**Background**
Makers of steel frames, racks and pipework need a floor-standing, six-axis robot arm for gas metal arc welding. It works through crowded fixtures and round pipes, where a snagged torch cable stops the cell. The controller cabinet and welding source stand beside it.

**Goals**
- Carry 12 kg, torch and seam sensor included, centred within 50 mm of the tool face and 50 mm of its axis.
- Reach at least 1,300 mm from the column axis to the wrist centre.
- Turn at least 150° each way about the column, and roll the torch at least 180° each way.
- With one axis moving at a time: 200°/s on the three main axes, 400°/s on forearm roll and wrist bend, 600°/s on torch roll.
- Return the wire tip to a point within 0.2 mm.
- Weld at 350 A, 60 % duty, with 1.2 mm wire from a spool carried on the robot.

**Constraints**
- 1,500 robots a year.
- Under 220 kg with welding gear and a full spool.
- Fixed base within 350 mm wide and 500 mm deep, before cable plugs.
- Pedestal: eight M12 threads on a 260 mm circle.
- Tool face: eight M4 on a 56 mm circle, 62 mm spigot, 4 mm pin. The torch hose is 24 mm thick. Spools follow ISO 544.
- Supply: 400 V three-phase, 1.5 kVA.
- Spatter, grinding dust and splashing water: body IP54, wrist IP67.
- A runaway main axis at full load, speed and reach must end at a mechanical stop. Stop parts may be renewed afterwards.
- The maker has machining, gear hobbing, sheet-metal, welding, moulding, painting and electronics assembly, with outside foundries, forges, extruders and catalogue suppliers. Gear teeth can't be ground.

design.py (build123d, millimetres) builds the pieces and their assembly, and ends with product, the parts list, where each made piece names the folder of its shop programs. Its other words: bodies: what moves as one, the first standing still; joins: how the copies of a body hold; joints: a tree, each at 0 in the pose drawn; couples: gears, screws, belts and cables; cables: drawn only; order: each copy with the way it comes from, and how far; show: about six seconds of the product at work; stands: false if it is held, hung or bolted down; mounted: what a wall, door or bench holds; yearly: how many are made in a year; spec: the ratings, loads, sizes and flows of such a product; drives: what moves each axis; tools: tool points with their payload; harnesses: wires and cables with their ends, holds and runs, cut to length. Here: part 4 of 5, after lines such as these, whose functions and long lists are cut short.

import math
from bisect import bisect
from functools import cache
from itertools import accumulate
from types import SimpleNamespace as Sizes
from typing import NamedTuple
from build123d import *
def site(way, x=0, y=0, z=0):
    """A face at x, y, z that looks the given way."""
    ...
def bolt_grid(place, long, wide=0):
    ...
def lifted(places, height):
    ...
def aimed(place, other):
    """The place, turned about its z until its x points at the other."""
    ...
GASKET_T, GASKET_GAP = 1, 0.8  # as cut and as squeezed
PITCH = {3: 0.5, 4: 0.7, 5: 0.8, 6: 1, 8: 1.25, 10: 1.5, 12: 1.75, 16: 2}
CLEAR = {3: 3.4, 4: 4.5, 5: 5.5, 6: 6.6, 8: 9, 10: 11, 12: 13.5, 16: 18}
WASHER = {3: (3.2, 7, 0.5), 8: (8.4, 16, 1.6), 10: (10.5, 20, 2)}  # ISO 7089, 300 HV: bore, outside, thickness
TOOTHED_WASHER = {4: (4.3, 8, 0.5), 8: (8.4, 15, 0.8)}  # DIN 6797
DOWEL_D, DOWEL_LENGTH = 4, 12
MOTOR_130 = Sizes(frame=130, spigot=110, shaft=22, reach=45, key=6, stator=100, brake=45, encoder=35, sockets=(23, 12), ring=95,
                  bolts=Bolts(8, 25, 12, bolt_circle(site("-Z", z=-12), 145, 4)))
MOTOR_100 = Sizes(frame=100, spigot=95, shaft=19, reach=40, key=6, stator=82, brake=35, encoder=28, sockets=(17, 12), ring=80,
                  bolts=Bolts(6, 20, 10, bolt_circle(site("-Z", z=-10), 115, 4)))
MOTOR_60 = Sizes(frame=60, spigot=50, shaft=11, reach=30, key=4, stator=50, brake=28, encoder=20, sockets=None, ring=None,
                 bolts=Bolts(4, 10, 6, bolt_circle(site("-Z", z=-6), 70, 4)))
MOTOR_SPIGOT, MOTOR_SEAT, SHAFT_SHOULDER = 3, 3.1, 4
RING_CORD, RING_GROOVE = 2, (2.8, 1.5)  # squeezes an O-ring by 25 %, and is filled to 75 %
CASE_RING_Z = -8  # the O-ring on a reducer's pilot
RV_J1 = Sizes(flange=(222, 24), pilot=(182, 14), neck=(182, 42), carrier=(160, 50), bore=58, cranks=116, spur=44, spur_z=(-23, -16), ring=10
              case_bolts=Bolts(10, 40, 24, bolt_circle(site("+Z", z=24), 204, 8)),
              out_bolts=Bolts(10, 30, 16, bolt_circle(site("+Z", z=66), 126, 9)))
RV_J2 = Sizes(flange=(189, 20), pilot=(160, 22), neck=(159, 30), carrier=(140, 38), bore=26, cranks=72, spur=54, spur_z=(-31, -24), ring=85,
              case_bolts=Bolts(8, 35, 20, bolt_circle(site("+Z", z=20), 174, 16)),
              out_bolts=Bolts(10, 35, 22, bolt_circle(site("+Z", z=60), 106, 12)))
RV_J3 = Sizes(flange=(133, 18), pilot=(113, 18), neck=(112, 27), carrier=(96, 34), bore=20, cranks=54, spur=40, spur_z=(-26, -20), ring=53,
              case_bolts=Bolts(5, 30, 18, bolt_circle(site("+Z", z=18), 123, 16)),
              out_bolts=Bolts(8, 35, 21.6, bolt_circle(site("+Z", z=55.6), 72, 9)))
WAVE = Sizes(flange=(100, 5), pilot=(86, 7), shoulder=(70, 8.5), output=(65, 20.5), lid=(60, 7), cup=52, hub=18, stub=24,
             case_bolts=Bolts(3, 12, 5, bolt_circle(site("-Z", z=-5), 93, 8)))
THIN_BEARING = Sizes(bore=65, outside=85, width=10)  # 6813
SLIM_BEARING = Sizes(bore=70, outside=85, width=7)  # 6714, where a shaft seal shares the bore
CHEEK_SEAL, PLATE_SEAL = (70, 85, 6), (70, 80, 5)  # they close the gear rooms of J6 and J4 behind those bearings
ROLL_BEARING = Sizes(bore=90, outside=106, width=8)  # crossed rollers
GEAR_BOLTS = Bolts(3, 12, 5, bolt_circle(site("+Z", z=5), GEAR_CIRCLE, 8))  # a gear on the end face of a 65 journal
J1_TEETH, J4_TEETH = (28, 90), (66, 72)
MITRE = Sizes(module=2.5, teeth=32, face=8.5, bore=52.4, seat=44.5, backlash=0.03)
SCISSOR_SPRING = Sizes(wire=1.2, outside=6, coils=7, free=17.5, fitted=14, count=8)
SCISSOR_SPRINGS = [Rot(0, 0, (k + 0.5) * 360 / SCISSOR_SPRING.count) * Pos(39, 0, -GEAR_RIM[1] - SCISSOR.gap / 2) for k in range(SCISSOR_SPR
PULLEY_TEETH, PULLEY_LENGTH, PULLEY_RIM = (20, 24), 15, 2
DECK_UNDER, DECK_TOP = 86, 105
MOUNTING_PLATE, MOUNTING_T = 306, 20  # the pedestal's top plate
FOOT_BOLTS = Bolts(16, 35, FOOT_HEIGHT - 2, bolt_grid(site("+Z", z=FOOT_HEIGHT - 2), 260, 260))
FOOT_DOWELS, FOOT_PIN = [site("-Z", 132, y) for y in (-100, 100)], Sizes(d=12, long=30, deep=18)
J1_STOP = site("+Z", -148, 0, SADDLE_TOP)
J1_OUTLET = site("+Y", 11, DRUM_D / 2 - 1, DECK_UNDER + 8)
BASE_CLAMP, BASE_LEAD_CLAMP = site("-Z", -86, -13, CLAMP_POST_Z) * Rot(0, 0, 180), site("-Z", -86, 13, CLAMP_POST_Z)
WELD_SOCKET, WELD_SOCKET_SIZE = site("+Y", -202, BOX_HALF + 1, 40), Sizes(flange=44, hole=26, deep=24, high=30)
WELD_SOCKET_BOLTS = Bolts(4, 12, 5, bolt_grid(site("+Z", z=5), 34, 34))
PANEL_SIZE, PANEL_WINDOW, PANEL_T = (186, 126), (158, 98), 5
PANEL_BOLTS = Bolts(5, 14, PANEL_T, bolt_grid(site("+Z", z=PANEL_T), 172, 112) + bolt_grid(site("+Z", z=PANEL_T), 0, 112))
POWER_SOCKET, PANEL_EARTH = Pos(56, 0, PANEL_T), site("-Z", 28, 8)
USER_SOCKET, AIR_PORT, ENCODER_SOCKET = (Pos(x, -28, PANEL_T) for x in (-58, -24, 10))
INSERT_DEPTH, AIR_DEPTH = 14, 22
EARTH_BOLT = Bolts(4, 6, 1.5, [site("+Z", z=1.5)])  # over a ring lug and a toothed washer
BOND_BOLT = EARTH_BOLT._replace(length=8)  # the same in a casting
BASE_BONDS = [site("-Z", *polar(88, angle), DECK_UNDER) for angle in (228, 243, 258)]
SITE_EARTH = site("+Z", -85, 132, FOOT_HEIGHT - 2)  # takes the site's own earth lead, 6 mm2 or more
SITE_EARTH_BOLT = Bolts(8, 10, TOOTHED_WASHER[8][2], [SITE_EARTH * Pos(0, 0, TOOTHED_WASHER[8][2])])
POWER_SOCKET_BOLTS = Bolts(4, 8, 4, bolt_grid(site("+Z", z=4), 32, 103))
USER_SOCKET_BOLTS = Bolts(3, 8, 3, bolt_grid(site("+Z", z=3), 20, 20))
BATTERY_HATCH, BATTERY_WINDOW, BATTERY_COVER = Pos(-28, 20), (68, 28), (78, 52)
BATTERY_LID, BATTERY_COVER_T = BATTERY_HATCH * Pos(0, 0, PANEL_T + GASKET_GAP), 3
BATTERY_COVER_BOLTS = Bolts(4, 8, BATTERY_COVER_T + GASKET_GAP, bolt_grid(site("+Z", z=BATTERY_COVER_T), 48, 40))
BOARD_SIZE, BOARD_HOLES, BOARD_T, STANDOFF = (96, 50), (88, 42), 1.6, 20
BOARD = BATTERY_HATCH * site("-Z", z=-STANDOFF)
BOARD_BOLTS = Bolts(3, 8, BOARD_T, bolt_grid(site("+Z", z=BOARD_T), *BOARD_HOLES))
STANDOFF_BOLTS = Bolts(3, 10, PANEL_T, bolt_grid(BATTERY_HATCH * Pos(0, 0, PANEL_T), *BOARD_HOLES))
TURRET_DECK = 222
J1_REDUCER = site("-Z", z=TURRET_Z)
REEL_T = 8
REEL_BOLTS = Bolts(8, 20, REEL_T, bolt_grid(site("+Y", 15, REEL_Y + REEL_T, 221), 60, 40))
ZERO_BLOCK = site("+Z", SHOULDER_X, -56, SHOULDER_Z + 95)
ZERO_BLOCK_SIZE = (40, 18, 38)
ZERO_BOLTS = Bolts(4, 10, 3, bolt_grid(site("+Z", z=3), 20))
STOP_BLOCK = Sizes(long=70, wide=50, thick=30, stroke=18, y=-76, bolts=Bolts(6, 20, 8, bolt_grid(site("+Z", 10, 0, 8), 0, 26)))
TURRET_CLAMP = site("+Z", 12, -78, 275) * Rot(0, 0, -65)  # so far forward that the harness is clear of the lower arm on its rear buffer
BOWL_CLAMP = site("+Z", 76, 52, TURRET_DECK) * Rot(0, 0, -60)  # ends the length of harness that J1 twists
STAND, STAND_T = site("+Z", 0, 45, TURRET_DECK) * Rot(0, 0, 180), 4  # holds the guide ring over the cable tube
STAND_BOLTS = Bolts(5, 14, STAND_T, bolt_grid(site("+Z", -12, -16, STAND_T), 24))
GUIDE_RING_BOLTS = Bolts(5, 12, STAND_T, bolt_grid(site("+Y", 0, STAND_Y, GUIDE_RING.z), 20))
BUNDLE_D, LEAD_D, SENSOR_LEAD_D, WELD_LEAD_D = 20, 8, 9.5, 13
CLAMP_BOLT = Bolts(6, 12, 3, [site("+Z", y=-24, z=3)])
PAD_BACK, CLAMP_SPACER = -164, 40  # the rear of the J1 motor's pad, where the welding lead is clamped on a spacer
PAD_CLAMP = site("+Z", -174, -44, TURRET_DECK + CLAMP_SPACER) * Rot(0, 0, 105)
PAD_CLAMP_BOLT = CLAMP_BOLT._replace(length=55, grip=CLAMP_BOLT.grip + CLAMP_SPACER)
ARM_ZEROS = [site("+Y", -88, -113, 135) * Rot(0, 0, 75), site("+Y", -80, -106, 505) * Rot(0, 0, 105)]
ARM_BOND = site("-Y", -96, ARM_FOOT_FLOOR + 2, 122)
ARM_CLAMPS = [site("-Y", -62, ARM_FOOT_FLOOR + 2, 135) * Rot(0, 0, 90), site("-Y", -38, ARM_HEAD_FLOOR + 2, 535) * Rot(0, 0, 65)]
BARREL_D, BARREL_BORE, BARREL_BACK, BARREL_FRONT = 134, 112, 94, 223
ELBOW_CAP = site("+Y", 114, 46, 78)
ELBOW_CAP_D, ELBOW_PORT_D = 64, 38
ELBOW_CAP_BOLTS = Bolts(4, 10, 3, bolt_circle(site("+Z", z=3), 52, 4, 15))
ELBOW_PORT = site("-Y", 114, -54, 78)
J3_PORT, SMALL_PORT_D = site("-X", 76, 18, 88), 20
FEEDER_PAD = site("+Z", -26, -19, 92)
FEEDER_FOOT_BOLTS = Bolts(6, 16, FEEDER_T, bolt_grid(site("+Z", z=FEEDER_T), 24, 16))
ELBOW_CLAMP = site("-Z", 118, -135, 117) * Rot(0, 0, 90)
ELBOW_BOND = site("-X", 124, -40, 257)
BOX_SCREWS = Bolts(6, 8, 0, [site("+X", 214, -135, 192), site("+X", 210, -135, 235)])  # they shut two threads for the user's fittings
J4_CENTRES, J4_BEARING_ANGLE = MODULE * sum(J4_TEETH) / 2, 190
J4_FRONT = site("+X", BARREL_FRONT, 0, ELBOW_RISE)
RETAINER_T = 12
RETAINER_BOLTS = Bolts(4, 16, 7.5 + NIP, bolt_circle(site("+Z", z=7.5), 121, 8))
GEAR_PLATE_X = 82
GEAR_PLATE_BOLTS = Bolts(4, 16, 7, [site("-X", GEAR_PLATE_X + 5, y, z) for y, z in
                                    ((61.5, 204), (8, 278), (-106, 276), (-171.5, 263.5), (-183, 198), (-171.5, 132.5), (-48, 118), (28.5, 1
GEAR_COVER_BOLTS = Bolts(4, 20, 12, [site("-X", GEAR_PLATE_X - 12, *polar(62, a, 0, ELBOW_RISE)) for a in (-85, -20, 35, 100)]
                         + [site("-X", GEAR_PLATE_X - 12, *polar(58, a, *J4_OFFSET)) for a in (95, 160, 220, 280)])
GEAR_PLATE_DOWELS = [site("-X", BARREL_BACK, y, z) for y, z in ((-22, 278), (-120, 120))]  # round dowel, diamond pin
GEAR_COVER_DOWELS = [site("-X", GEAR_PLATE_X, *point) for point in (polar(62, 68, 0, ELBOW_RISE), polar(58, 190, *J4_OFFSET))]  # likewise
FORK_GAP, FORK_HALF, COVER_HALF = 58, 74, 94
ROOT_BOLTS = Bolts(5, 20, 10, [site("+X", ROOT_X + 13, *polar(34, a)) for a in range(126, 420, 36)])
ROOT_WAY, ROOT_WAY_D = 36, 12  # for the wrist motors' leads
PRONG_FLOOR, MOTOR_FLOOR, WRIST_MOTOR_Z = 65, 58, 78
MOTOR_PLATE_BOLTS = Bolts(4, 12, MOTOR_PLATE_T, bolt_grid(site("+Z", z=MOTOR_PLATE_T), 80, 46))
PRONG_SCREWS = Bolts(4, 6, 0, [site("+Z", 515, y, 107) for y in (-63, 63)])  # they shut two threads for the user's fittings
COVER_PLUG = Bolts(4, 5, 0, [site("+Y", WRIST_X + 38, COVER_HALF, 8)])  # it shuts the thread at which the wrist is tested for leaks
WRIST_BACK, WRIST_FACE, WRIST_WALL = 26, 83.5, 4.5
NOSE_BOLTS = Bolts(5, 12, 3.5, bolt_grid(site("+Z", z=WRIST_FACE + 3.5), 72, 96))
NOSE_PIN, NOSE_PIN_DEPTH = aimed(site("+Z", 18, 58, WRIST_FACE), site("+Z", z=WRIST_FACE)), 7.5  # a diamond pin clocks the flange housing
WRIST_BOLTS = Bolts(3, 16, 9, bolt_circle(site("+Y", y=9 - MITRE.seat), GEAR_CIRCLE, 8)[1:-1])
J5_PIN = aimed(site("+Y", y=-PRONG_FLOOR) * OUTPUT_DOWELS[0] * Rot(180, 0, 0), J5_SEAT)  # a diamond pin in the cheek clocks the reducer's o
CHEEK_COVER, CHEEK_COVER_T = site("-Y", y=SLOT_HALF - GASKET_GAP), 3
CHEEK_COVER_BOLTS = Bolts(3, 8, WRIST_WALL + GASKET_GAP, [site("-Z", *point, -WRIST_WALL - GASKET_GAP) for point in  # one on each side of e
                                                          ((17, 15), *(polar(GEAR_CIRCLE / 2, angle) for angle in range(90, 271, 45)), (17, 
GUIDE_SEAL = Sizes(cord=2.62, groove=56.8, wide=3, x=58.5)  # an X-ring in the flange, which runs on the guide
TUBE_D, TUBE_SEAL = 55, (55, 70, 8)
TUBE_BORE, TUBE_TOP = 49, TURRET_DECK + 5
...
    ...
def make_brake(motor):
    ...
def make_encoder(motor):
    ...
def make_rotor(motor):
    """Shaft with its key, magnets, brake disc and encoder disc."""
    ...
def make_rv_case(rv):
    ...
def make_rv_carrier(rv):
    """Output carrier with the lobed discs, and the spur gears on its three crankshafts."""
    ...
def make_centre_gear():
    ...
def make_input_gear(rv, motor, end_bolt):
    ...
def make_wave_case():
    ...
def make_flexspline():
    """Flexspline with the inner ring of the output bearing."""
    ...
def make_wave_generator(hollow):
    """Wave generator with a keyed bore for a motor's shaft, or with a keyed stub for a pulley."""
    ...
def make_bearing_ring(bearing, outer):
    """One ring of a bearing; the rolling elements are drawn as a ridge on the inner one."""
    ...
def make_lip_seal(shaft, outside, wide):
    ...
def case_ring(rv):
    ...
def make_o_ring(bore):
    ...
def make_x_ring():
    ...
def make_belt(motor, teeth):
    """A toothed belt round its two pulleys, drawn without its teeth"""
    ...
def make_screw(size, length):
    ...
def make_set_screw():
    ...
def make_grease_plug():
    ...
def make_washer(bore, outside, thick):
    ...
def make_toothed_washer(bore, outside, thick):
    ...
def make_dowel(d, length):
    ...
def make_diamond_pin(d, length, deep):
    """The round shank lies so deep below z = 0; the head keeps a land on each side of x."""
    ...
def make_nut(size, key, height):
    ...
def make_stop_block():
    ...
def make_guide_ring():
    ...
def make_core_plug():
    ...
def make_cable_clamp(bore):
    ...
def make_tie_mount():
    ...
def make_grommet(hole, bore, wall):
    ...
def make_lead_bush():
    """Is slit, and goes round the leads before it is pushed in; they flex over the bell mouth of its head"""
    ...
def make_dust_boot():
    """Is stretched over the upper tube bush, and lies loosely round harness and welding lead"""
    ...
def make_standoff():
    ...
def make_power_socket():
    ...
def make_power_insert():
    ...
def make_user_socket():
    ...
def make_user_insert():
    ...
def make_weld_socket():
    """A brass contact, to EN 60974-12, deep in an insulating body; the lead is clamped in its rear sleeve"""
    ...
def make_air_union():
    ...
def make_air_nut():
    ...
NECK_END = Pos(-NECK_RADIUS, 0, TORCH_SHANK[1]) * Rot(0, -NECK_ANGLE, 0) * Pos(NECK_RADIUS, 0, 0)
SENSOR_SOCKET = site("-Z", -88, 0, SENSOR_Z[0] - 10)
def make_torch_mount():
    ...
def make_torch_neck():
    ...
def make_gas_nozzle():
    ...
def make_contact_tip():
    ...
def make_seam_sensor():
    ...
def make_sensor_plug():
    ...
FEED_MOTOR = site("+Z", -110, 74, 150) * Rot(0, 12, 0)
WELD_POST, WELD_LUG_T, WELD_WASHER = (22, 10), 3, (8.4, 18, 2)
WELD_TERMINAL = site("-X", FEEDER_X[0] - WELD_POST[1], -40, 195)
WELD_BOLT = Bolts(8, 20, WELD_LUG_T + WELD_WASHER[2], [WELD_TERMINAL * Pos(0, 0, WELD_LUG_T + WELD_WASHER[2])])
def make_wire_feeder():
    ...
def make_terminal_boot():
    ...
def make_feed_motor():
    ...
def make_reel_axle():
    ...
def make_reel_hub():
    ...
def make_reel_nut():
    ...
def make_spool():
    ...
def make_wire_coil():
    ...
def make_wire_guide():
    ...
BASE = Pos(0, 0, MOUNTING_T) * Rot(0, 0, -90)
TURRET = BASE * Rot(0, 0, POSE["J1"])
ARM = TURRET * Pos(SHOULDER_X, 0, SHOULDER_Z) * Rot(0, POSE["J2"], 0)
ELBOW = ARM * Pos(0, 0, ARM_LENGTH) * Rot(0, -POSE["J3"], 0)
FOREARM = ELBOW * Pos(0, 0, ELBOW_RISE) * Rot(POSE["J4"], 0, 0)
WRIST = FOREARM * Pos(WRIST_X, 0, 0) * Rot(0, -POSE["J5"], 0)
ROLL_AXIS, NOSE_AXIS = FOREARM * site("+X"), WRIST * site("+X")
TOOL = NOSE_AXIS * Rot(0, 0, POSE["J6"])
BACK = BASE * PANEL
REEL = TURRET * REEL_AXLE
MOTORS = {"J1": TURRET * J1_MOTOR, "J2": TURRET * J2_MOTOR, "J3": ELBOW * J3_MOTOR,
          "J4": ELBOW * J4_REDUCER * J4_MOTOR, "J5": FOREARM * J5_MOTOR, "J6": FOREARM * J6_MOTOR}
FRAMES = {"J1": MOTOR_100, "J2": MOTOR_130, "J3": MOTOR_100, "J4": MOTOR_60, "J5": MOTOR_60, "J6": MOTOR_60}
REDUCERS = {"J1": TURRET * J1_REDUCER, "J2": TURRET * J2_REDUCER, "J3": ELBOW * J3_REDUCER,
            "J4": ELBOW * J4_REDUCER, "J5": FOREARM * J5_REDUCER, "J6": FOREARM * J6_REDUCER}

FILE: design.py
J4_MESH = J4_BEARING_ANGLE % (360 / J4_TEETH[1]) * J4_TEETH[1] / J4_TEETH[0] + J4_BEARING_ANGLE + 180 / J4_TEETH[0]
OUTPUTS = {"J1": BASE * J1_REDUCER, "J2": ARM * J2_ON_ARM, "J3": ARM * J3_ON_ARM, "J4": REDUCERS["J4"] * Rot(0, 0, -J4_MESH),
           "J5": WRIST * site("+Y", y=-PRONG_FLOOR), "J6": WRIST * site("-Y", y=PRONG_FLOOR) * Rot(0, 0, 180 / MITRE.teeth)}
J1_WHEEL = TURRET * Pos(0, 0, J1_WHEEL_Z) * Rot(0, 0, 180 / J1_TEETH[1])
J4_WHEEL, J4_PINION = ROLL_AXIS * site("-Z", z=J4_SHAFT_END), OUTPUTS["J4"] * Pos(0, 0, WAVE.output[1])
MITRES = [OUTPUTS["J6"] * Pos(0, 0, WAVE.output[1]), TOOL * site("-Z", z=MITRE.seat)]
THIN_BEARINGS = [TURRET * Pos(0, 0, J1_BEARING_Z), *(NOSE_AXIS * Pos(0, 0, x) for x in FLANGE_BEARINGS)]
SLIM_BEARINGS = [ROLL_AXIS * Pos(0, 0, GEAR_PLATE_X), MITRES[0] * site("-Z", z=MITRE_BACK.Z)]
PULLEYS = [*(MOTORS[j] * Pos(0, 0, PULLEY_Y - MOTOR_FLOOR) for j in ("J5", "J6")),
           *(REDUCERS[j] * site("+Z", z=PRONG_FLOOR - PULLEY_Y - PULLEY_LENGTH) for j in ("J5", "J6"))]
SET_SCREWS = [place * site("+Y", 0, MOTOR_60.shaft / 2 + 6, SET_SCREW_Z) for place in PULLEYS]
CLAMPS = [TURRET * TURRET_CLAMP, *(ARM * place for place in ARM_CLAMPS), ELBOW * ELBOW_CLAMP, BASE * BASE_CLAMP, TURRET * BOWL_CLAMP]
LEAD_CLAMPS = [ARM * SUPPLY_CLAMP, ELBOW * FEEDER_CLAMP, TURRET * PAD_CLAMP, BASE * BASE_LEAD_CLAMP]
ZEROS = [*(ARM * place for place in ARM_ZEROS), ELBOW * ELBOW_ZERO]
GREASE_PLUGS = [BASE * J1_OUTLET, TURRET * J1_GREASE, TURRET * J2_GREASE, *(ARM * place for place in ARM_GREASE), ELBOW * J3_GREASE,
                *(ELBOW * place for place in J4_GREASE), *(WRIST * place for place in J6_GREASE)]
BONDS = [*(BASE * place for place in BASE_BONDS), ARM * ARM_BOND, ELBOW * ELBOW_BOND]
DOWELS = [ELBOW * GEAR_PLATE_DOWELS[0], ELBOW * GEAR_COVER_DOWELS[0]]
DIAMOND_PINS = [*(ELBOW * aimed(pin, dowel) for dowel, pin in (GEAR_PLATE_DOWELS, GEAR_COVER_DOWELS)), WRIST * J5_PIN,
                NOSE_AXIS * NOSE_PIN * Pos(0, 0, DOWEL_LENGTH / 2 - NOSE_PIN_DEPTH)]
SPRINGS = [J4_PINION * place * site("+Y", y=-SCISSOR_SPRING.fitted / 2) for place in SCISSOR_SPRINGS]
TUBE_BUSHES = [BASE * site("+Z", z=TUBE_TOP), BASE * site("-Z", z=DECK_UNDER - TUBE_BOLTS.grip)]
SQUEEZED = Pos(0, 0, (GASKET_GAP - GASKET_T) / 2)
USER_SOCKETS, AIR_UNIONS = [BACK * USER_SOCKET, ELBOW * ELBOW_SOCKET], [BACK * AIR_PORT, ELBOW * ELBOW_AIR]

# Each set of screws, and the body that it rides on; where a set is spread over bodies, one for each screw.
# All are grade 12.9 and, but for the terminals, set in thread locker, which also seals through holes
# Connector plate, gear plate, gear cover, retainer, caps, wrist reducers, J4 wheel, mitre gears and flange housing are bedded in liquid sealant
SCREWS = {
    "Foot bolt": ("base", FOOT_BOLTS.on(BASE)),
    "J1 carrier bolt": ("base", RV_J1.out_bolts.on(OUTPUTS["J1"])),
    "Tube screw": ("base", TUBE_BOLTS.on(BASE)),
    "Panel screw": ("base", PANEL_BOLTS.on(BACK)),
    "Power socket screw": ("base", POWER_SOCKET_BOLTS.on(BACK * POWER_SOCKET)),
    "Base socket screw": ("base", USER_SOCKET_BOLTS.on(USER_SOCKETS[0])),
    "Battery cover screw": ("base", BATTERY_COVER_BOLTS.on(BACK * BATTERY_LID)),
    "Board screw": ("base", BOARD_BOLTS.on(BACK * BOARD)),
    "Standoff screw": ("base", STANDOFF_BOLTS.on(BACK)),
    "Encoder socket screw": ("base", USER_SOCKET_BOLTS.on(BACK * ENCODER_SOCKET)),
    "Earth bolt": ("base", SITE_EARTH_BOLT.on(BASE)),
    "Earth screw": ("base", EARTH_BOLT.on(BACK * PANEL_EARTH)),
    "Bonding screw": (["base"] * len(BASE_BONDS) + ["lower arm", "elbow"], BOND_BOLT.on(*BONDS)),
    "Weld socket screw": ("base", WELD_SOCKET_BOLTS.on(BASE * WELD_SOCKET)),
    "J2 buffer screw": ("turret", STOP_BLOCK.bolts.on(*STOP_BLOCKS).on(TURRET)),
    "Clamp screw": (["turret", "lower arm", "lower arm", "elbow", "base", "turret", "lower arm", "elbow", "base", "elbow"],
                    CLAMP_BOLT.on(*CLAMPS, *LEAD_CLAMPS[:2], LEAD_CLAMPS[3], ELBOW * SENSOR_CLIP)),
    "Pad clamp screw": ("turret", PAD_CLAMP_BOLT.on(LEAD_CLAMPS[2])),
    "Guide ring screw": ("turret", GUIDE_RING_BOLTS.on(TURRET)),
    "Box screw": ("elbow", BOX_SCREWS.on(ELBOW)),
    "Prong screw": ("forearm", PRONG_SCREWS.on(FOREARM)),
    "Zero plate screw": (["lower arm"] * 4 + ["elbow"] * 2, ZERO_BOLTS.on(*ZEROS)),
    "J1 case bolt": ("turret", RV_J1.case_bolts.on(REDUCERS["J1"])),
    "J1 wheel screw": ("J1 centre gear", J1_WHEEL_BOLTS.on(J1_WHEEL)),
    "J1 end screw": ("J1 rotor", J1_END_BOLT.on(MOTORS["J1"])),
    "J1 motor bolt": ("turret", MOTOR_100.bolts.on(MOTORS["J1"])),
    "J2 case bolt": ("turret", RV_J2.case_bolts.on(REDUCERS["J2"])),
    "J2 motor bolt": ("turret", MOTOR_130.bolts.on(MOTORS["J2"])),
    "J2 end screw": ("J2 rotor", J2_END_BOLT.on(MOTORS["J2"])),
    "Harness bracket screw": ("turret", STAND_BOLTS.on(TURRET * STAND)),
    "Zero block screw": ("turret", ZERO_BLOCK_BOLTS.on(TURRET * ZERO_BLOCK)),
    "Reel bracket bolt": ("turret", REEL_BOLTS.on(TURRET)),
    "Reel axle bolt": ("turret", REEL_AXLE_BOLT.on(REEL)),
    "J2 carrier bolt": ("lower arm", RV_J2.out_bolts.on(OUTPUTS["J2"])),
    "J3 carrier bolt": ("lower arm", RV_J3.out_bolts.on(OUTPUTS["J3"])),
    "J3 case bolt": ("elbow", RV_J3.case_bolts.on(REDUCERS["J3"])),
    "J3 motor bolt": ("elbow", MOTOR_100.bolts.on(MOTORS["J3"])),
    "J3 end screw": ("J3 rotor", J3_END_BOLT.on(MOTORS["J3"])),
    "Elbow cap screw": ("elbow", ELBOW_CAP_BOLTS.on(ELBOW * ELBOW_CAP)),
    "Retainer screw": ("elbow", RETAINER_BOLTS.on(ELBOW * J4_FRONT)),
    "Gear plate screw": ("elbow", GEAR_PLATE_BOLTS.on(ELBOW)),
    "Gear cover screw": ("elbow", GEAR_COVER_BOLTS.on(ELBOW)),
    "Elbow socket screw": ("elbow", USER_SOCKET_BOLTS.on(USER_SOCKETS[1])),
    "Tie mount screw": ("elbow", TIE_MOUNT_BOLT.on(ELBOW * TIE_MOUNT)),
    "J4 case screw": ("elbow", J4_CASE_BOLTS.on(REDUCERS["J4"])),
    "J4 motor screw": ("elbow", J4_MOTOR_BOLTS.on(MOTORS["J4"])),
    "Feeder foot screw": ("elbow", FEEDER_FOOT_BOLTS.on(ELBOW * FEEDER_PAD)),
    "Feeder screw": ("elbow", FEEDER_BOLTS.on(ELBOW)),
    "Weld terminal": ("elbow", WELD_BOLT.on(ELBOW)),
    "J4 pinion screw": ("J4 pinion", GEAR_BOLTS.on(J4_PINION)),
    "J4 wheel screw": ("forearm", GEAR_BOLTS.on(J4_WHEEL)),
    "Clamp ring screw": ("forearm", CLAMP_RING_BOLTS.on(ROLL_AXIS * CLAMP_RING)),
    "Root bolt": ("forearm", ROOT_BOLTS.on(FOREARM)),
    "J5 case screw": ("forearm", WAVE.case_bolts.on(REDUCERS["J5"])),
    "J6 case screw": ("forearm", WAVE.case_bolts.on(REDUCERS["J6"])),
    "J5 motor screw": ("forearm", MOTOR_60.bolts.on(MOTORS["J5"])),
    "J6 motor screw": ("forearm", MOTOR_60.bolts.on(MOTORS["J6"])),
    "J5 plate screw": ("forearm", MOTOR_PLATE_BOLTS.on(MOTORS["J5"])),
    "J6 plate screw": ("forearm", MOTOR_PLATE_BOLTS.on(MOTORS["J6"])),
    "Left cover screw": ("forearm", cover_bolts(1).on(FOREARM)),
    "Cover plug": ("forearm", COVER_PLUG.on(FOREARM)),
    "Right cover screw": ("forearm", cover_bolts(-1).on(FOREARM)),
    "Wrist screw": ("wrist", WRIST_BOLTS.on(WRIST)),
    "Cheek cover screw": ("wrist", CHEEK_COVER_BOLTS.on(WRIST * CHEEK_COVER)),
    "Nose screw": ("wrist", NOSE_BOLTS.on(NOSE_AXIS)),
    "J6 gear screw": ("J6 gear", GEAR_BOLTS.on(MITRES[0])),
    "Flange gear screw": ("flange", GEAR_BOLTS.on(MITRES[1])),
    "Tool screw": ("flange", TOOL_BOLTS.on(TOOL)),
    "Torch screw": ("flange", TORCH_BOLTS.on(TOOL)),
    "Sensor clamp screw": ("flange", SENSOR_CLAMP_BOLTS.on(TOOL)),
    "Sensor screw": ("flange", SENSOR_BOLTS.on(TOOL)),
}


def copies(piece, places):
    return [place * piece for place in places]


def screws(name):
    bolts = SCREWS[name][1]
    return copies(make_screw(bolts.size, bolts.length), bolts.places)


def washers(name):
    bolts = SCREWS[name][1]
    return copies(make_washer(*WASHER[bolts.size]), bolts.under_washers().places)


def motors(frame):
    return [MOTORS[joint] for joint in MOTORS if FRAMES[joint] is frame]


def ring_on(place, face):
    return place * Pos(0, 0, face - RING_GROOVE[1] + RING_CORD / 2 - 0.2)


WAVES = ("J4", "J5", "J6")

if __name__ == "__main__":
    assembly = Compound(children=[
        BASE * Pos(0, 0, -MOUNTING_T) * make_mounting_plate(),  # Mounting plate-1
        BASE * FOOT_DOWELS[0] * site("-Z", z=FOOT_PIN.deep) * make_dowel(FOOT_PIN.d, FOOT_PIN.long),  # Foot dowel-1
        BASE * aimed(FOOT_DOWELS[1] * site("-Z"), FOOT_DOWELS[0]) * make_diamond_pin(FOOT_PIN.d, FOOT_PIN.long, FOOT_PIN.deep),  # Foot diamond pin-1
        BASE * make_base(),  # Base-1
        BASE * make_cable_tube(),  # Cable tube-1
        BASE * J1_STOP * make_stop_pin(),  # Stop pin-1
        BASE * WELD_SOCKET * make_weld_socket(),  # Weld socket-1
        BACK * make_connector_plate(),  # Connector plate-1
        BACK * BATTERY_LID * make_battery_cover(),  # Battery cover-1
        BACK * BATTERY_HATCH * Pos(0, 0, PANEL_T) * SQUEEZED * make_battery_gasket(),  # Battery gasket-1
        BACK * BOARD * make_encoder_board(),  # Encoder board-1
        *copies(make_standoff(), bolt_grid(BACK * BATTERY_HATCH * Pos(0, 0, -STANDOFF), *BOARD_HOLES)),  # Standoff
        BACK * POWER_SOCKET * make_power_socket(),  # Power socket-1
        BACK * POWER_SOCKET * make_power_insert(),  # Power insert-1
        BACK * ENCODER_SOCKET * make_user_socket(),  # Encoder socket-1
        BACK * ENCODER_SOCKET * make_user_insert(),  # Encoder insert-1
        *copies(make_user_socket(), USER_SOCKETS),  # User socket
        *copies(make_user_insert(), USER_SOCKETS),  # User insert
        *copies(make_air_union(), AIR_UNIONS),  # Air union
        *copies(make_air_nut(), [place * Pos(0, 0, -wall) for place, wall in zip(AIR_UNIONS, (PANEL_T, BARREL_BACK - GEAR_PLATE_X))]),  # Air nut
        *copies(make_toothed_washer(*TOOTHED_WASHER[4]), [*BONDS, BACK * PANEL_EARTH]),  # Earth lock washer
        BASE * SITE_EARTH * make_toothed_washer(*TOOTHED_WASHER[8]),  # Earth bolt washer-1
        *copies(make_tube_bush(), TUBE_BUSHES),  # Tube bush
        TUBE_BUSHES[0] * make_dust_boot(),  # Dust boot-1
        TURRET * make_turret(),  # Turret-1
        REDUCERS["J1"] * make_rv_case(RV_J1),  # J1 reducer case-1
        OUTPUTS["J1"] * make_rv_carrier(RV_J1),  # J1 carrier-1
        J1_WHEEL * Pos(0, 0, -J1_WHEEL_Z) * make_centre_gear(),  # J1 centre gear-1
        J1_WHEEL * make_j1_wheel(),  # J1 wheel-1
        MOTORS["J1"] * make_j1_pinion(),  # J1 pinion-1
        MOTORS["J1"] * J1_END_BOLT.places[0] * Pos(0, 0, -END_WASHER[2]) * make_washer(*END_WASHER),  # End washer-1
        TURRET * Pos(0, 0, TURRET_DECK - TUBE_SEAL[2]) * make_lip_seal(*TUBE_SEAL),  # Tube seal-1
        TURRET * STAND * make_harness_bracket(),  # Harness bracket-1
        TURRET * make_guide_ring(),  # Guide ring-1
        LEAD_CLAMPS[2] * PAD_CLAMP_BOLT.places[0] * Pos(0, 0, -PAD_CLAMP_BOLT.grip) * make_washer(CLEAR[6], 16, CLAMP_SPACER),  # Clamp spacer-1

        TURRET * ZERO_BLOCK * make_zero_block(),  # Zero block-1
        REDUCERS["J2"] * make_rv_case(RV_J2),  # J2 reducer case-1
        OUTPUTS["J2"] * make_rv_carrier(RV_J2),  # J2 carrier-1
        MOTORS["J2"] * make_input_gear(RV_J2, MOTOR_130, J2_END_BOLT),  # J2 input gear-1
        ARM * make_lower_arm(),  # Lower arm-1
        *copies(make_core_plug(), [ARM * place for place in ARM_PLUGS]),  # Core plug
        REDUCERS["J3"] * make_rv_case(RV_J3),  # J3 reducer case-1
        OUTPUTS["J3"] * make_rv_carrier(RV_J3),  # J3 carrier-1
        MOTORS["J3"] * make_input_gear(RV_J3, MOTOR_100, J3_END_BOLT),  # J3 input gear-1
        ring_on(OUTPUTS["J1"], RV_J1.carrier[1]) * make_o_ring(RV_J1.ring),  # J1 carrier ring-1
        ring_on(OUTPUTS["J2"], RV_J2.carrier[1]) * make_o_ring(RV_J2.ring),  # J2 carrier ring-1
        ring_on(OUTPUTS["J3"], RV_J3.carrier[1]) * make_o_ring(RV_J3.ring),  # J3 carrier ring-1
        REDUCERS["J1"] * Pos(0, 0, CASE_RING_Z) * make_o_ring(case_ring(RV_J1)),  # J1 case ring-1
        REDUCERS["J2"] * Pos(0, 0, CASE_RING_Z) * make_o_ring(case_ring(RV_J2)),  # J2 case ring-1
        REDUCERS["J3"] * Pos(0, 0, CASE_RING_Z) * make_o_ring(case_ring(RV_J3)),  # J3 case ring-1
        BASE * Pos(0, 0, DECK_UNDER + RING_GROOVE[0] / 2) * make_o_ring(TUBE_D),  # Tube ring-1
        *copies(make_o_ring(MOTOR_130.ring), [ring_on(place, MOTOR_SPIGOT) for place in motors(MOTOR_130)]),  # Motor ring 130
        *copies(make_o_ring(MOTOR_100.ring), [ring_on(place, MOTOR_SPIGOT) for place in motors(MOTOR_100)]),  # Motor ring 100
        *copies(make_stator(MOTOR_130), motors(MOTOR_130)),  # Stator 130
        *copies(make_rotor(MOTOR_130), motors(MOTOR_130)),  # Rotor 130
        *copies(make_brake(MOTOR_130), motors(MOTOR_130)),  # Brake 130
        *copies(make_encoder(MOTOR_130), motors(MOTOR_130)),  # Encoder 130
        *copies(make_stator(MOTOR_100), motors(MOTOR_100)),  # Stator 100
        *copies(make_rotor(MOTOR_100), motors(MOTOR_100)),  # Rotor 100
        *copies(make_brake(MOTOR_100), motors(MOTOR_100)),  # Brake 100
        *copies(make_encoder(MOTOR_100), motors(MOTOR_100)),  # Encoder 100
        *copies(make_stator(MOTOR_60), motors(MOTOR_60)),  # Stator 60
        *copies(make_rotor(MOTOR_60), motors(MOTOR_60)),  # Rotor 60
        *copies(make_brake(MOTOR_60), motors(MOTOR_60)),  # Brake 60
        *copies(make_encoder(MOTOR_60), motors(MOTOR_60)),  # Encoder 60
        ELBOW * make_elbow_housing(),  # Elbow housing-1
        ELBOW * ELBOW_CAP * make_elbow_cap(),  # Elbow cap-1
        ELBOW * make_gear_plate(),  # Gear plate-1
        ELBOW * make_gear_cover(),  # Gear cover-1
        ELBOW * J4_FRONT * make_bearing_retainer(),  # Bearing retainer-1
        ELBOW * J4_FRONT * Pos(0, 0, RETAINER_T - J4_SEAL[2]) * make_lip_seal(*J4_SEAL),  # Barrel seal-1
        *copies(make_lip_seal(*WRIST_SEAL), [ELBOW * GEAR_COVER_BOSS * Pos(0, 0, -WRIST_SEAL[2]), NOSE_AXIS * Pos(0, 0, FLANGE_SEAL_X)]),  # Lip seal
        REDUCERS["J4"] * make_motor_adapter(),  # Motor adapter-1
        *copies(make_wave_case(), [REDUCERS[joint] for joint in WAVES]),  # Circular spline
        *copies(make_flexspline(), [OUTPUTS[joint] for joint in WAVES]),  # Flexspline
        REDUCERS["J4"] * Rot(0, 0, 90) * make_wave_generator(True),  # Hollow wave generator-1
        *copies(make_wave_generator(False), [REDUCERS["J5"], REDUCERS["J6"]]),  # Wave generator
        J4_PINION * make_j4_pinion(),  # J4 pinion-1
        J4_PINION * make_j4_scissor_gear(),  # J4 scissor gear-1
        *copies(make_scissor_spring(), SPRINGS),  # Scissor spring
        *copies(make_dowel(DOWEL_D, DOWEL_LENGTH), lifted(DOWELS, -DOWEL_LENGTH / 2)),  # Dowel
        *copies(make_diamond_pin(DOWEL_D, DOWEL_LENGTH, DOWEL_LENGTH / 2), DIAMOND_PINS),  # Diamond pin
        J4_WHEEL * make_j4_wheel(),  # J4 wheel-1
        ROLL_AXIS * make_j4_shaft(),  # J4 shaft-1
        ROLL_AXIS * CLAMP_RING * make_clamp_ring(),  # Clamp ring-1
        ROLL_AXIS * Pos(0, 0, J4_BEARING_X) * make_bearing_ring(ROLL_BEARING, False),  # Roller bearing inner-1
        ROLL_AXIS * Pos(0, 0, J4_BEARING_X) * make_bearing_ring(ROLL_BEARING, True),  # Roller bearing outer-1
        *copies(make_bearing_ring(THIN_BEARING, False), THIN_BEARINGS),  # Ball bearing inner
        *copies(make_bearing_ring(THIN_BEARING, True), THIN_BEARINGS),  # Ball bearing outer
        *copies(make_bearing_ring(SLIM_BEARING, False), SLIM_BEARINGS),  # Slim bearing inner
        *copies(make_bearing_ring(SLIM_BEARING, True), SLIM_BEARINGS),  # Slim bearing outer
        SLIM_BEARINGS[0] * Pos(0, 0, SLIM_BEARING.width) * make_lip_seal(*PLATE_SEAL),  # Plate seal-1
        SLIM_BEARINGS[1] * Pos(0, 0, SLIM_BEARING.width) * make_lip_seal(*CHEEK_SEAL),  # Cheek seal-1
        FOREARM * make_forearm(),  # Forearm-1
        FOREARM * make_left_cover(),  # Left cover-1
        FOREARM * make_right_cover(),  # Right cover-1
        *copies(make_cover_gasket(), [FOREARM * site("-Y", y=y) * SQUEEZED for y in (-FORK_HALF, FORK_HALF + GASKET_GAP)]),  # Cover gasket
        *copies(make_motor_plate(), [MOTORS["J5"], MOTORS["J6"]]),  # Motor plate
        PULLEYS[0] * make_small_pulley(),  # Small pulley-1
        *copies(make_large_pulley(), PULLEYS[1:]),  # Large pulley
        *copies(make_set_screw(), SET_SCREWS),  # Set screw
        FOREARM * Pos(0, -PULLEY_Y - PULLEY_LENGTH / 2) * make_belt(J5_MOTOR, PULLEY_TEETH[0]),  # J5 belt-1
        FOREARM * Pos(0, PULLEY_Y + PULLEY_LENGTH / 2) * make_belt(J6_MOTOR, PULLEY_TEETH[1]),  # J6 belt-1
        WRIST * make_wrist_body(),  # Wrist body-1
        WRIST * CHEEK_COVER * make_cheek_cover(),  # Cheek cover-1
        WRIST * CHEEK_COVER * Pos(0, 0, -GASKET_GAP) * SQUEEZED * make_cheek_gasket(),  # Cheek gasket-1
        NOSE_AXIS * make_cable_guide(),  # Cable guide-1
        TOOL * Pos(0, 0, GUIDE_SEAL.x) * make_x_ring(),  # Guide seal-1
        REDUCERS["J6"] * make_drive_shim(),  # Drive shim-1
        MITRES[0] * make_mitre_drive_gear(),  # Mitre drive gear-1
        MITRES[1] * make_mitre_gear(),  # Mitre gear-1
        NOSE_AXIS * Pos(0, 0, WRIST_FACE) * make_mesh_shim(),  # Mesh shim-1
        NOSE_AXIS * make_flange_housing(),  # Flange housing-1
        TOOL * Pos(0, 0, FLANGE_BEARINGS[1] + THIN_BEARING.width) * make_preload_shim(),  # Preload shim-1
        TOOL * make_tool_flange(),  # Tool flange-1
        TOOL * TOOL_PIN[0] * Pos(0, 0, -DOWEL_LENGTH / 2) * make_dowel(DOWEL_D, DOWEL_LENGTH),  # Tool pin-1
        ARM * ARM_STOP * make_j3_stop_pin(),  # J3 stop pin-1
        *copies(make_stop_block(), [TURRET * place for place in STOP_BLOCKS]),  # J2 buffer
        *copies(make_zero_plate(), [*ZEROS, TURRET * ZERO_BLOCK * Pos(0, 0, ZERO_BLOCK_SIZE[2])]),  # Zero plate
        *copies(make_grease_plug(), GREASE_PLUGS),  # Grease plug
        *copies(make_cable_clamp(BUNDLE_D), CLAMPS),  # Harness clamp
        *copies(make_cable_clamp(WELD_LEAD_D), LEAD_CLAMPS),  # Lead clamp
        ELBOW * SENSOR_CLIP * make_cable_clamp(SENSOR_LEAD_D),  # Cable clip-1
        FOREARM * site("+X", J4_SHOULDER_X, 0, ROOT_WAY) * make_lead_bush(),  # Lead bush-1
        ELBOW * TIE_MOUNT * make_tie_mount(),  # Tie mount-1
        ELBOW * ELBOW_PORT * make_grommet(ELBOW_PORT_D, BUNDLE_D, 11),  # Harness grommet-1
        ELBOW * J3_PORT * make_grommet(SMALL_PORT_D, LEAD_D, 4),  # Lead grommet-1
        TOOL * make_torch_adapter(),  # Torch adapter-1
        TOOL * make_torch_mount(),  # Torch mount-1
        TOOL * make_torch_neck(),  # Torch neck-1
        TOOL * NECK_END * make_gas_nozzle(),  # Gas nozzle-1
        TOOL * NECK_END * make_contact_tip(),  # Contact tip-1
        *copies(make_sensor_clamp(), [TOOL * Pos(0, 0, z) * Rot(0, 0, turn) for turn in (180, 0) for z in SENSOR_CLAMP_Z]),  # Sensor clamp
        TOOL * SENSOR_PLATE * make_sensor_plate(),  # Sensor plate-1
        TOOL * make_seam_sensor(),  # Seam sensor-1
        TOOL * SENSOR_SOCKET * make_sensor_plug(),  # Sensor plug-1
        ELBOW * FEEDER_BRACKET * make_feeder_bracket(),  # Feeder bracket-1
        ELBOW * make_wire_feeder(),  # Wire feeder-1
        ELBOW * FEED_MOTOR * make_feed_motor(),  # Feed motor-1
        ELBOW * WELD_TERMINAL * Pos(0, 0, WELD_LUG_T) * make_washer(*WELD_WASHER),  # Terminal washer-1
        ELBOW * WELD_TERMINAL * make_terminal_boot(),  # Terminal boot-1
        TURRET * REEL_BRACKET * make_reel_bracket(),  # Reel bracket-1
        TURRET * WIRE_GUIDE * make_wire_guide(),  # Wire guide-1
        TURRET * WIRE_GUIDE * site("-Z", z=-REEL_T) * make_nut(12, 18, 6),  # Guide nut-1
        REEL * make_reel_axle(),  # Reel axle-1
        REEL * make_reel_hub(),  # Reel hub-1
        REEL * Pos(0, 0, SPOOL.start + SPOOL.wide) * make_reel_nut(),  # Reel nut-1
        REEL * Pos(0, 0, SPOOL.start) * make_spool(),  # Spool-1
        REEL * Pos(0, 0, SPOOL.start) * make_wire_coil(),  # Wire coil-1
        *screws("Foot bolt"),  # Foot bolt
        *screws("J1 carrier bolt"),  # J1 carrier bolt
        *screws("Tube screw"),  # Tube screw
        *screws("Panel screw"),  # Panel screw
        *screws("Power socket screw"),  # Power socket screw
        *screws("Base socket screw"),  # Base socket screw
        *screws("Battery cover screw"),  # Battery cover screw
        *screws("Board screw"),  # Board screw
        *screws("Standoff screw"),  # Standoff screw
        *screws("Earth screw"),  # Earth screw
        *screws("Earth bolt"),  # Earth bolt
        *screws("Bonding screw"),  # Bonding screw
        *screws("Encoder socket screw"),  # Encoder socket screw
        *screws("J2 buffer screw"),  # J2 buffer screw
        *screws("Pad clamp screw"),  # Pad clamp screw
        *screws("Guide ring screw"),  # Guide ring screw
        *screws("Weld socket screw"),  # Weld socket screw
        *screws("Box screw"),  # Box screw
        *screws("Prong screw"),  # Prong screw
        *washers("J2 carrier bolt"),  # J2 washer
        *washers("J3 carrier bolt"),  # J3 washer
        *washers("Wrist screw"),  # Wrist washer
        *screws("Clamp screw"),  # Clamp screw
        *screws("Zero plate screw"),  # Zero plate screw
        *screws("J1 case bolt"),  # J1 case bolt
        *screws("J1 wheel screw"),  # J1 wheel screw
        *screws("J1 end screw"),  # J1 end screw
        *screws("J1 motor bolt"),  # J1 motor bolt
        *screws("J2 case bolt"),  # J2 case bolt
        *screws("J2 motor bolt"),  # J2 motor bolt
        *screws("J2 end screw"),  # J2 end screw
        *screws("Harness bracket screw"),  # Harness bracket screw
        *screws("Zero block screw"),  # Zero block screw
        *screws("Reel bracket bolt"),  # Reel bracket bolt
        *screws("Reel axle bolt"),  # Reel axle bolt
        *screws("J2 carrier bolt"),  # J2 carrier bolt
        *screws("J3 carrier bolt"),  # J3 carrier bolt
        *screws("J3 case bolt"),  # J3 case bolt
        *screws("J3 motor bolt"),  # J3 motor bolt
        *screws("J3 end screw"),  # J3 end screw
        *screws("Elbow cap screw"),  # Elbow cap screw
        *screws("Retainer screw"),  # Retainer screw
        *screws("Gear plate screw"),  # Gear plate screw
        *screws("Gear cover screw"),  # Gear cover screw
        *screws("Elbow socket screw"),  # Elbow socket screw
        *screws("Tie mount screw"),  # Tie mount screw
        *screws("J4 case screw"),  # J4 case screw
        *screws("J4 motor screw"),  # J4 motor screw
        *screws("Feeder foot screw"),  # Feeder foot screw
        *screws("Feeder screw"),  # Feeder screw
        *screws("Weld terminal"),  # Weld terminal
        *screws("J4 pinion screw"),  # J4 pinion screw
        *screws("J4 wheel screw"),  # J4 wheel screw
        *screws("Clamp ring screw"),  # Clamp ring screw
        *screws("Root bolt"),  # Root bolt
        *screws("J5 case screw"),  # J5 case screw
        *screws("J6 case screw"),  # J6 case screw
        *screws("J5 motor screw"),  # J5 motor screw
        *screws("J6 motor screw"),  # J6 motor screw
        *screws("J5 plate screw"),  # J5 plate screw
        *screws("J6 plate screw"),  # J6 plate screw
        *screws("Left cover screw"),  # Left cover screw
        *screws("Cover plug"),  # Cover plug
        *screws("Right cover screw"),  # Right cover screw
        *screws("Wrist screw"),  # Wrist screw
        *screws("Cheek cover screw"),  # Cheek cover screw
        *screws("Nose screw"),  # Nose screw
        *screws("J6 gear screw"),  # J6 gear screw
        *screws("Flange gear screw"),  # Flange gear screw
        *screws("Tool screw"),  # Tool screw
        *screws("Torch screw"),  # Torch screw
        *screws("Sensor clamp screw"),  # Sensor clamp screw
        *screws("Sensor screw"),  # Sensor screw
    ])


# ================================================================ the product
def at(place, x=0, y=0, z=0):
    return [round(v, 3) for v in (place * Pos(x, y, z)).position]


def toward(place, x=0, y=0, z=1):
    return [round(v, 6) for v in ((place * Pos(x, y, z)).position - place.position).normalized()]


def named(piece, *numbers):
    return [f"{piece}-{number}" for number in numbers]


def motor_part(joint, part):
    frame = FRAMES[joint]
    return f"{part} {frame.frame}-{[j for j in FRAMES if FRAMES[j] is frame].index(joint) + 1}"


def motor_case(joint):
    return [motor_part(joint, part) for part in ("Stator", "Brake", "Encoder")]


def thread(place, size, depth, male=False, pitch=None):
    return {"male": male, "d": size, "pitch": pitch or PITCH[size], "from": at(place), "to": at(place, z=-depth)}


def threads(bolts, through=None):
    depth = through or bolts.length - bolts.grip + 2 * PITCH[bolts.size]
    return [thread(place, bolts.size, depth) for place in lifted(bolts.places, -bolts.grip)]


def bought(name, material, finish, grams=None, **more):
    return {"bought": name, "material": material, "finish": finish, **({"grams": grams} if grams else {}), **more}


BLUE, BLACK = "#0a8fe6 paint", "#161616 paint"
CAST, BAR, SHEET, MILD = "aluminium A356", "aluminium 6061-T6", "aluminium 5052-H32", "mild steel S235"
# The shop can't grind teeth. So the gears are of steel that is heat-treated as sold, their teeth are cut last, and no quench warps them
# Spur flanks bear 700 MPa at peak torque, and 42CrMo4 at 30 HRC lasts under 770.
GEAR_STEEL, MITRE_STEEL = "alloy steel 42CrMo4", "wear steel 450 HB"
MADE = {  # the foundry treats A356 to T6 before machining
    "Base": ("cast iron", BLUE), "Turret": (CAST, BLUE), "Lower arm": (CAST, BLUE), "Elbow housing": (CAST, BLUE), "Forearm": (CAST, BLUE),
    "Wrist body": (CAST, BLUE), "Flange housing": (CAST, BLUE), "Left cover": (CAST, BLUE), "Right cover": (CAST, BLUE), "Gear cover": (CAST, BLUE),
    "Gear plate": (BAR, BLUE), "Bearing retainer": (BAR, BLUE), "Zero block": (BAR, BLUE), "Elbow cap": (SHEET, BLUE), "Cheek cover": (MILD, BLUE),
    "Connector plate": (MILD, "zinc steel"), "Battery cover": (MILD, "zinc steel"), "Motor plate": (MILD, "zinc steel"), "Clamp ring": (MILD, "zinc steel"),
    "Mounting plate": (MILD, BLACK),
    "Harness bracket": (MILD, "zinc steel"), "Feeder bracket": (MILD, "grey paint"), "Reel bracket": (MILD, "#76727a paint"), "Encoder board": ("FR4", "green plastic"),
    "J1 wheel": (GEAR_STEEL, "steel"), "J1 pinion": (GEAR_STEEL, "steel"), "J4 wheel": (GEAR_STEEL, "steel"), "J4 pinion": (GEAR_STEEL, "steel"),
    "J4 scissor gear": (GEAR_STEEL, "steel"), "Scissor spring": ("spring steel", "steel"),
    "Mitre gear": (MITRE_STEEL, "steel"), "Mitre drive gear": (MITRE_STEEL, "steel"),
    "Cable tube": ("steel C45", "steel"), "Stop pin": ("alloy steel 42CrMo4", "blackened steel"), "J4 shaft": ("alloy steel 42CrMo4", "steel"),
    "Tool flange": ("alloy steel 42CrMo4", "steel"), "Motor adapter": (BAR, "aluminium"), "Small pulley": (BAR, "aluminium"),
    "Large pulley": (BAR, "aluminium"), "Torch adapter": (BAR, "aluminium"), "Sensor clamp": (BAR, "aluminium"), "Sensor plate": (BAR, "aluminium"),
    "Zero plate": ("stainless steel 304", "stainless steel"), "Mesh shim": ("stainless steel 304", "stainless steel"),
    "Preload shim": ("stainless steel 304", "stainless steel"), "Drive shim": ("stainless steel 304", "stainless steel"),
    "Cable guide": ("stainless steel 303", "stainless steel"),
    "Cover gasket": ("rubber NBR", "black rubber"), "Battery gasket": ("rubber NBR", "black rubber"), "Cheek gasket": ("rubber NBR", "black rubber"),
    "Tube bush": ("acetal (POM)", "black plastic"), "J3 stop pin": ("alloy steel 42CrMo4", "blackened steel"),
}
# The shafts of the three main motors stand in their reducers' grease, and have the maker's oil seal
SERVOS = {130: ("AC servo motor 400 V 2 kW, frame 130, with oil-tight shaft, 24 V brake and absolute encoder", 6200, 2600, 2300, 400),
          100: ("AC servo motor 400 V 1 kW, frame 100, with oil-tight shaft, 24 V brake and absolute encoder", 3000, 1300, 1100, 250),
          60: ("AC servo motor 400 V 200 W, frame 60, with 24 V brake and absolute encoder", 650, 300, 350, 70)}
RV_NAMES = {"J1": "hollow cycloidal reducer, size 50C, 32.54:1, with centre gear", "J2": "cycloidal reducer, size 80N, 129:1, with input gear",
            "J3": "cycloidal reducer, size 25N, 107.66:1, with input gear"}
WAVE_NAME = "strain wave reducer, size 20, 50:1, sealed, with crossed roller output bearing"
TORCH_NAME, FEEDER_NAME = "air-cooled 350 A robot welding torch with insulating collision mount", "four-roll wire feeder 24 V 90 W on an insulating base"
HUB_NAME, SPOOL_NAME = "spool hub with drag brake", "spool of 1.2 mm welding wire, part used"
POWER_NAME = "heavy-duty bulkhead socket, size 16B, 32 crimp contacts and a leading earth contact, 500 V 16 A"

pieces = {name: {"folder": name.lower().replace(" ", "_"), "material": material, "finish": finish} for name, (material, finish) in MADE.items()}
pieces |= {name: {"bought": f"ISO4762 M{bolts.size}x{bolts.length}", "finish": "blackened steel"} for name, (_, bolts) in SCREWS.items()}
for name in ("J2 case bolt", "J2 carrier bolt", "J3 carrier bolt"):
    pieces[name]["finish"] = BLUE
for name in ("J2 motor bolt", "Cover plug"):
    pieces[name]["finish"] = "zinc steel"
for name in ("J1 end screw", "J2 end screw", "J3 end screw"):
    pieces[name]["bought"] += " with thread lock"
for frame in (MOTOR_130, MOTOR_100, MOTOR_60):
    name, *grams = SERVOS[frame.frame]
    for part, weight in zip(("Stator", "Rotor", "Brake", "Encoder"), grams):
        pieces[f"{part} {frame.frame}"] = bought(name, "steel", "steel" if part == "Rotor" else BLACK, weight)
    if frame.ring:
        pieces[f"Rotor {frame.frame}"]["threads"] = [thread(site("+Z", z=frame.reach), 5, 16)]
        pieces[f"Motor ring {frame.frame}"] = {"bought": f"ORING {frame.ring}x{RING_CORD}"}
for joint, rv, case, carrier in (("J1", RV_J1, 5600, 8200), ("J2", RV_J2, 3300, 6000), ("J3", RV_J3, 1400, 2400)):
    pieces[f"{joint} reducer case"] = bought(RV_NAMES[joint], "steel", BLUE if joint == "J2" else "blackened steel", case)
    pieces[f"{joint} carrier"] = bought(RV_NAMES[joint], "steel", "steel", carrier, threads=threads(rv.out_bolts))
    pieces[f"{joint} carrier ring"] = {"bought": f"ORING {rv.ring}x{RING_CORD}"}
    pieces[f"{joint} case ring"] = {"bought": f"ORING {case_ring(rv)}x{RING_CORD}"}
pieces |= {
    "J1 centre gear": bought(RV_NAMES["J1"], "steel", "steel", 480, threads=threads(J1_WHEEL_BOLTS.on(Pos(0, 0, J1_WHEEL_Z)), 6)),
    "J2 input gear": bought(RV_NAMES["J2"], "steel", "steel", 170),
    "J3 input gear": bought(RV_NAMES["J3"], "steel", "steel", 130),
    "Circular spline": bought(WAVE_NAME, "steel", "steel", 340),
    "Flexspline": bought(WAVE_NAME, "steel", "steel", 290, threads=threads(GEAR_BOLTS.on(Pos(0, 0, WAVE.output[1])))),
    "Wave generator": bought(WAVE_NAME, "steel", "steel", 150),
    "Hollow wave generator": bought(WAVE_NAME, "steel", "steel", 130),
    "Roller bearing inner": bought("crossed roller bearing 90x106x8", "steel", "steel", 60),
    "Roller bearing outer": bought("crossed roller bearing 90x106x8", "steel", "steel", 60),
    "Ball bearing inner": bought("ball bearing 6813-2RS 65x85x10", "steel", "steel", 65),
    "Ball bearing outer": bought("ball bearing 6813-2RS 65x85x10", "steel", "steel", 60),
    "Slim bearing inner": bought("ball bearing 6714 70x85x7", "steel", "steel", 38),
    "Slim bearing outer": bought("ball bearing 6714 70x85x7", "steel", "steel", 36),
    "Plate seal": bought("shaft seal 70x80x5", "rubber NBR", "black rubber"),
    "Cheek seal": bought("shaft seal 70x85x6", "rubber NBR", "black rubber"),
    "Tube seal": bought("shaft seal 55x70x8", "rubber NBR", "black rubber"),
    "Barrel seal": bought("shaft seal 95x110x8", "rubber NBR", "black rubber"),
    "Lip seal": bought("shaft seal 70x85x8", "rubber NBR", "black rubber"),
    "J5 belt": bought("toothed belt HTD 630-5M-9", "rubber CR", "black rubber"),
    "J6 belt": bought("toothed belt HTD 810-5M-9", "rubber CR", "black rubber"),
    "Set screw": {"bought": "ISO4026 M4x6"},
    "Tube ring": {"bought": f"ORING {TUBE_D}x{RING_CORD}"},
    "Guide nut": {"bought": "ISO4035 M12"},
    "Foot dowel": {"bought": f"ISO2338 {FOOT_PIN.d}x{FOOT_PIN.long}"},
    "Tool pin": {"bought": "ISO2338 4x12"},
    "Dowel": {"bought": f"ISO2338 {DOWEL_D}x{DOWEL_LENGTH}"},
    "Diamond pin": bought(f"diamond locating pin {DOWEL_D}x{DOWEL_LENGTH}, hardened, with press-fit shank", "steel", "steel"),
    "Foot diamond pin": bought(f"diamond locating pin {FOOT_PIN.d}x{FOOT_PIN.long}, hardened, with press-fit shank", "steel", "steel"),
    "J2 washer": {"bought": "ISO7089 M10", "finish": BLUE},
    "J3 washer": {"bought": "ISO7089 M8", "finish": BLUE},
    "Wrist washer": {"bought": "ISO7089 M3"},
    "Clamp spacer": bought(f"spacer sleeve {CLEAR[6]}x16x{CLAMP_SPACER}", "steel", "zinc steel"),
    "Earth bolt washer": bought("toothed lock washer DIN 6797 A 8.4", "steel", "zinc steel"),
    "Terminal washer": bought("conical lock washer DIN 6796, 8", "steel", "zinc steel"),
    "Terminal boot": bought("angled insulating boot for a 70 mm2 lug", "silicone", "black rubber"),
    "Dust boot": bought("conical cable boot 55 to 38", "rubber NBR", "black rubber"),
    "Guide ring": bought("cable guide ring 40, with two M5 inserts", "PA6", "black plastic", threads=threads(GUIDE_RING_BOLTS)),
    "Weld socket": bought("insulated welding current flange socket 50-70 mm2, 400 A", "PA6-GF30", "black plastic", 160),
    "Guide seal": bought("rotary X-ring seal 52.07x2.62", "rubber FKM", "black rubber"),
    "J2 buffer": bought("urethane bumper block 70x50x30, 75 Shore D, with two steel sleeves", "TPU", "#0a6fc0 plastic"),
    "Lead clamp": bought("rubber-lined cable clamp DIN 3016, 13", "steel", "zinc steel", 16),
    "End washer": bought("shaft end washer 5.3x24x2.5", "steel", "blackened steel"),
    "Earth lock washer": bought("toothed lock washer DIN 6797 A 4.3", "steel", "zinc steel"),
    "Grease plug": bought("sealing screw plug M8", "steel", "zinc steel", threads=[thread(Location(), 8, 8, True)]),
    "Core plug": bought("cup plug DIN 443, 50", "steel", BLUE),
    "Harness clamp": bought("rubber-lined cable clamp DIN 3016", "steel", "zinc steel", 25),
    "Cable clip": bought("rubber-lined cable clamp DIN 3016, small", "steel", "blackened steel", 14),
    "Lead bush": bought("slit anti-kink sleeve 12, with a bell mouth", "rubber NBR", "black rubber"),
    "Tie mount": bought("screw-on cable tie mount", "PA6", "white plastic"),
    "Harness grommet": bought("slit push-in grommet 38", "rubber NBR", "black rubber"),
    "Lead grommet": bought(f"slit push-in grommet {SMALL_PORT_D}", "rubber NBR", "black rubber"),
    "Standoff": bought("hexagon spacer M3x20", "brass", "brass", threads=[thread(Pos(0, 0, STANDOFF), 3, STANDOFF)]),
    "Power socket": bought(POWER_NAME, "aluminium", "grey paint", 140),
    "Power insert": bought(POWER_NAME, "PC", "grey plastic", 100),
    "Encoder socket": bought("M23 flange socket, 17 pins, screened", "brass", "chrome"),
    "Encoder insert": bought("M23 flange socket, 17 pins, screened", "PA6", "black plastic", 12),
    "User socket": bought("M23 flange socket, 19 pins", "brass", "chrome"),
    "User insert": bought("M23 flange socket, 19 pins", "PA6", "black plastic", 12),
    "Air union": bought("push-in bulkhead union, 3/8 inch to 8 mm", "brass", "chrome", threads=[thread(Location(), 16, AIR_DEPTH, True, 1)]),
    "Air nut": bought("bulkhead nut M16x1", "brass", "chrome", threads=[thread(Location(), 16, 5, pitch=1)]),
    "Torch mount": bought(TORCH_NAME, "aluminium", "#2a2628 paint", 900),
    "Torch neck": bought(TORCH_NAME, "brass", BLACK, 380),
    "Gas nozzle": bought(TORCH_NAME, "copper", "blackened steel", 40),
    "Contact tip": bought(TORCH_NAME, "copper", "copper", 12),
    "Seam sensor": bought("laser seam sensor 24 V 6 W", "aluminium", "#14606e paint", 380, threads=[*threads(SENSOR_BOLTS), thread(SENSOR_SOCKET, 12, 8, True, 1)]),
    "Sensor plug": bought("M12 cable plug with kink guard", "PA6", "#3c3a38 plastic", 25, threads=[thread(Location(), 12, 6, pitch=1)]),
    "Wire feeder": bought(FEEDER_NAME, "aluminium", "aluminium", 2200, threads=threads(FEEDER_BOLTS) + threads(WELD_BOLT)),
    "Feed motor": bought(FEEDER_NAME, "steel", BLACK, 1900),
    "Wire guide": bought("wire conduit inlet with kink guard, M12", "PA6", "#3a3436 plastic", 120, threads=[thread(Location(), 12, WIRE_GUIDE_STUD, True)]),
    "Reel axle": bought(HUB_NAME, "steel", "zinc steel", 650, threads=threads(REEL_AXLE_BOLT)),
    "Reel hub": bought(HUB_NAME, "PA6", "black plastic", 250, threads=[thread(Pos(0, 0, SPOOL.start + SPOOL.wide + 18), 50, 24, True, 3)]),
    "Reel nut": bought("spool hub nut M50x3", "PA6", "black plastic", threads=[thread(Pos(0, 0, 14), 50, 14, pitch=3)]),
    "Spool": bought(SPOOL_NAME, "PS", "#6f6c70 plastic", 700),
    "Wire coil": bought(SPOOL_NAME, "steel", "copper", 3700),
}

WASHERS = {name: [f"{name} washer-{k + 1}" for k in range(len(bolts.places))] for name, bolts in (("J2", RV_J2.out_bolts), ("J3", RV_J3.out_bolts), ("Wrist", WRIST_BOLTS))}
SPRING_COPIES = [f"Scissor spring-{k + 1}" for k in range(len(SPRINGS))]
bodies = {
    "base": ["Base-1"],
    "turret": ["Turret-1", "J1 reducer case-1", "Tube seal-1", "Ball bearing outer-1", "J2 reducer case-1", *motor_case("J1"), *motor_case("J2"),
               "Motor ring 100-1", "Motor ring 130-1", "Zero block-1", "Zero plate-4", *named("Grease plug", 2, 3), "Harness clamp-1",
               "Harness bracket-1", "Harness clamp-6", "Clamp spacer-1", "Reel bracket-1", "Reel axle-1", "Wire guide-1", "Guide ring-1", "Guide nut-1",
               "J1 case ring-1", "J2 case ring-1", *named("J2 buffer", 1, 2), "Lead clamp-3"],
    "lower arm": ["Lower arm-1", "J2 carrier-1", "J3 carrier-1", "J2 carrier ring-1", "J3 carrier ring-1", *named("Core plug", 1, 2), "J3 stop pin-1",
                  *named("Zero plate", 1, 2), *named("Grease plug", 4, 5), *named("Harness clamp", 2, 3), "Lead clamp-1", "Earth lock washer-4",
                  *WASHERS["J2"], *WASHERS["J3"]],
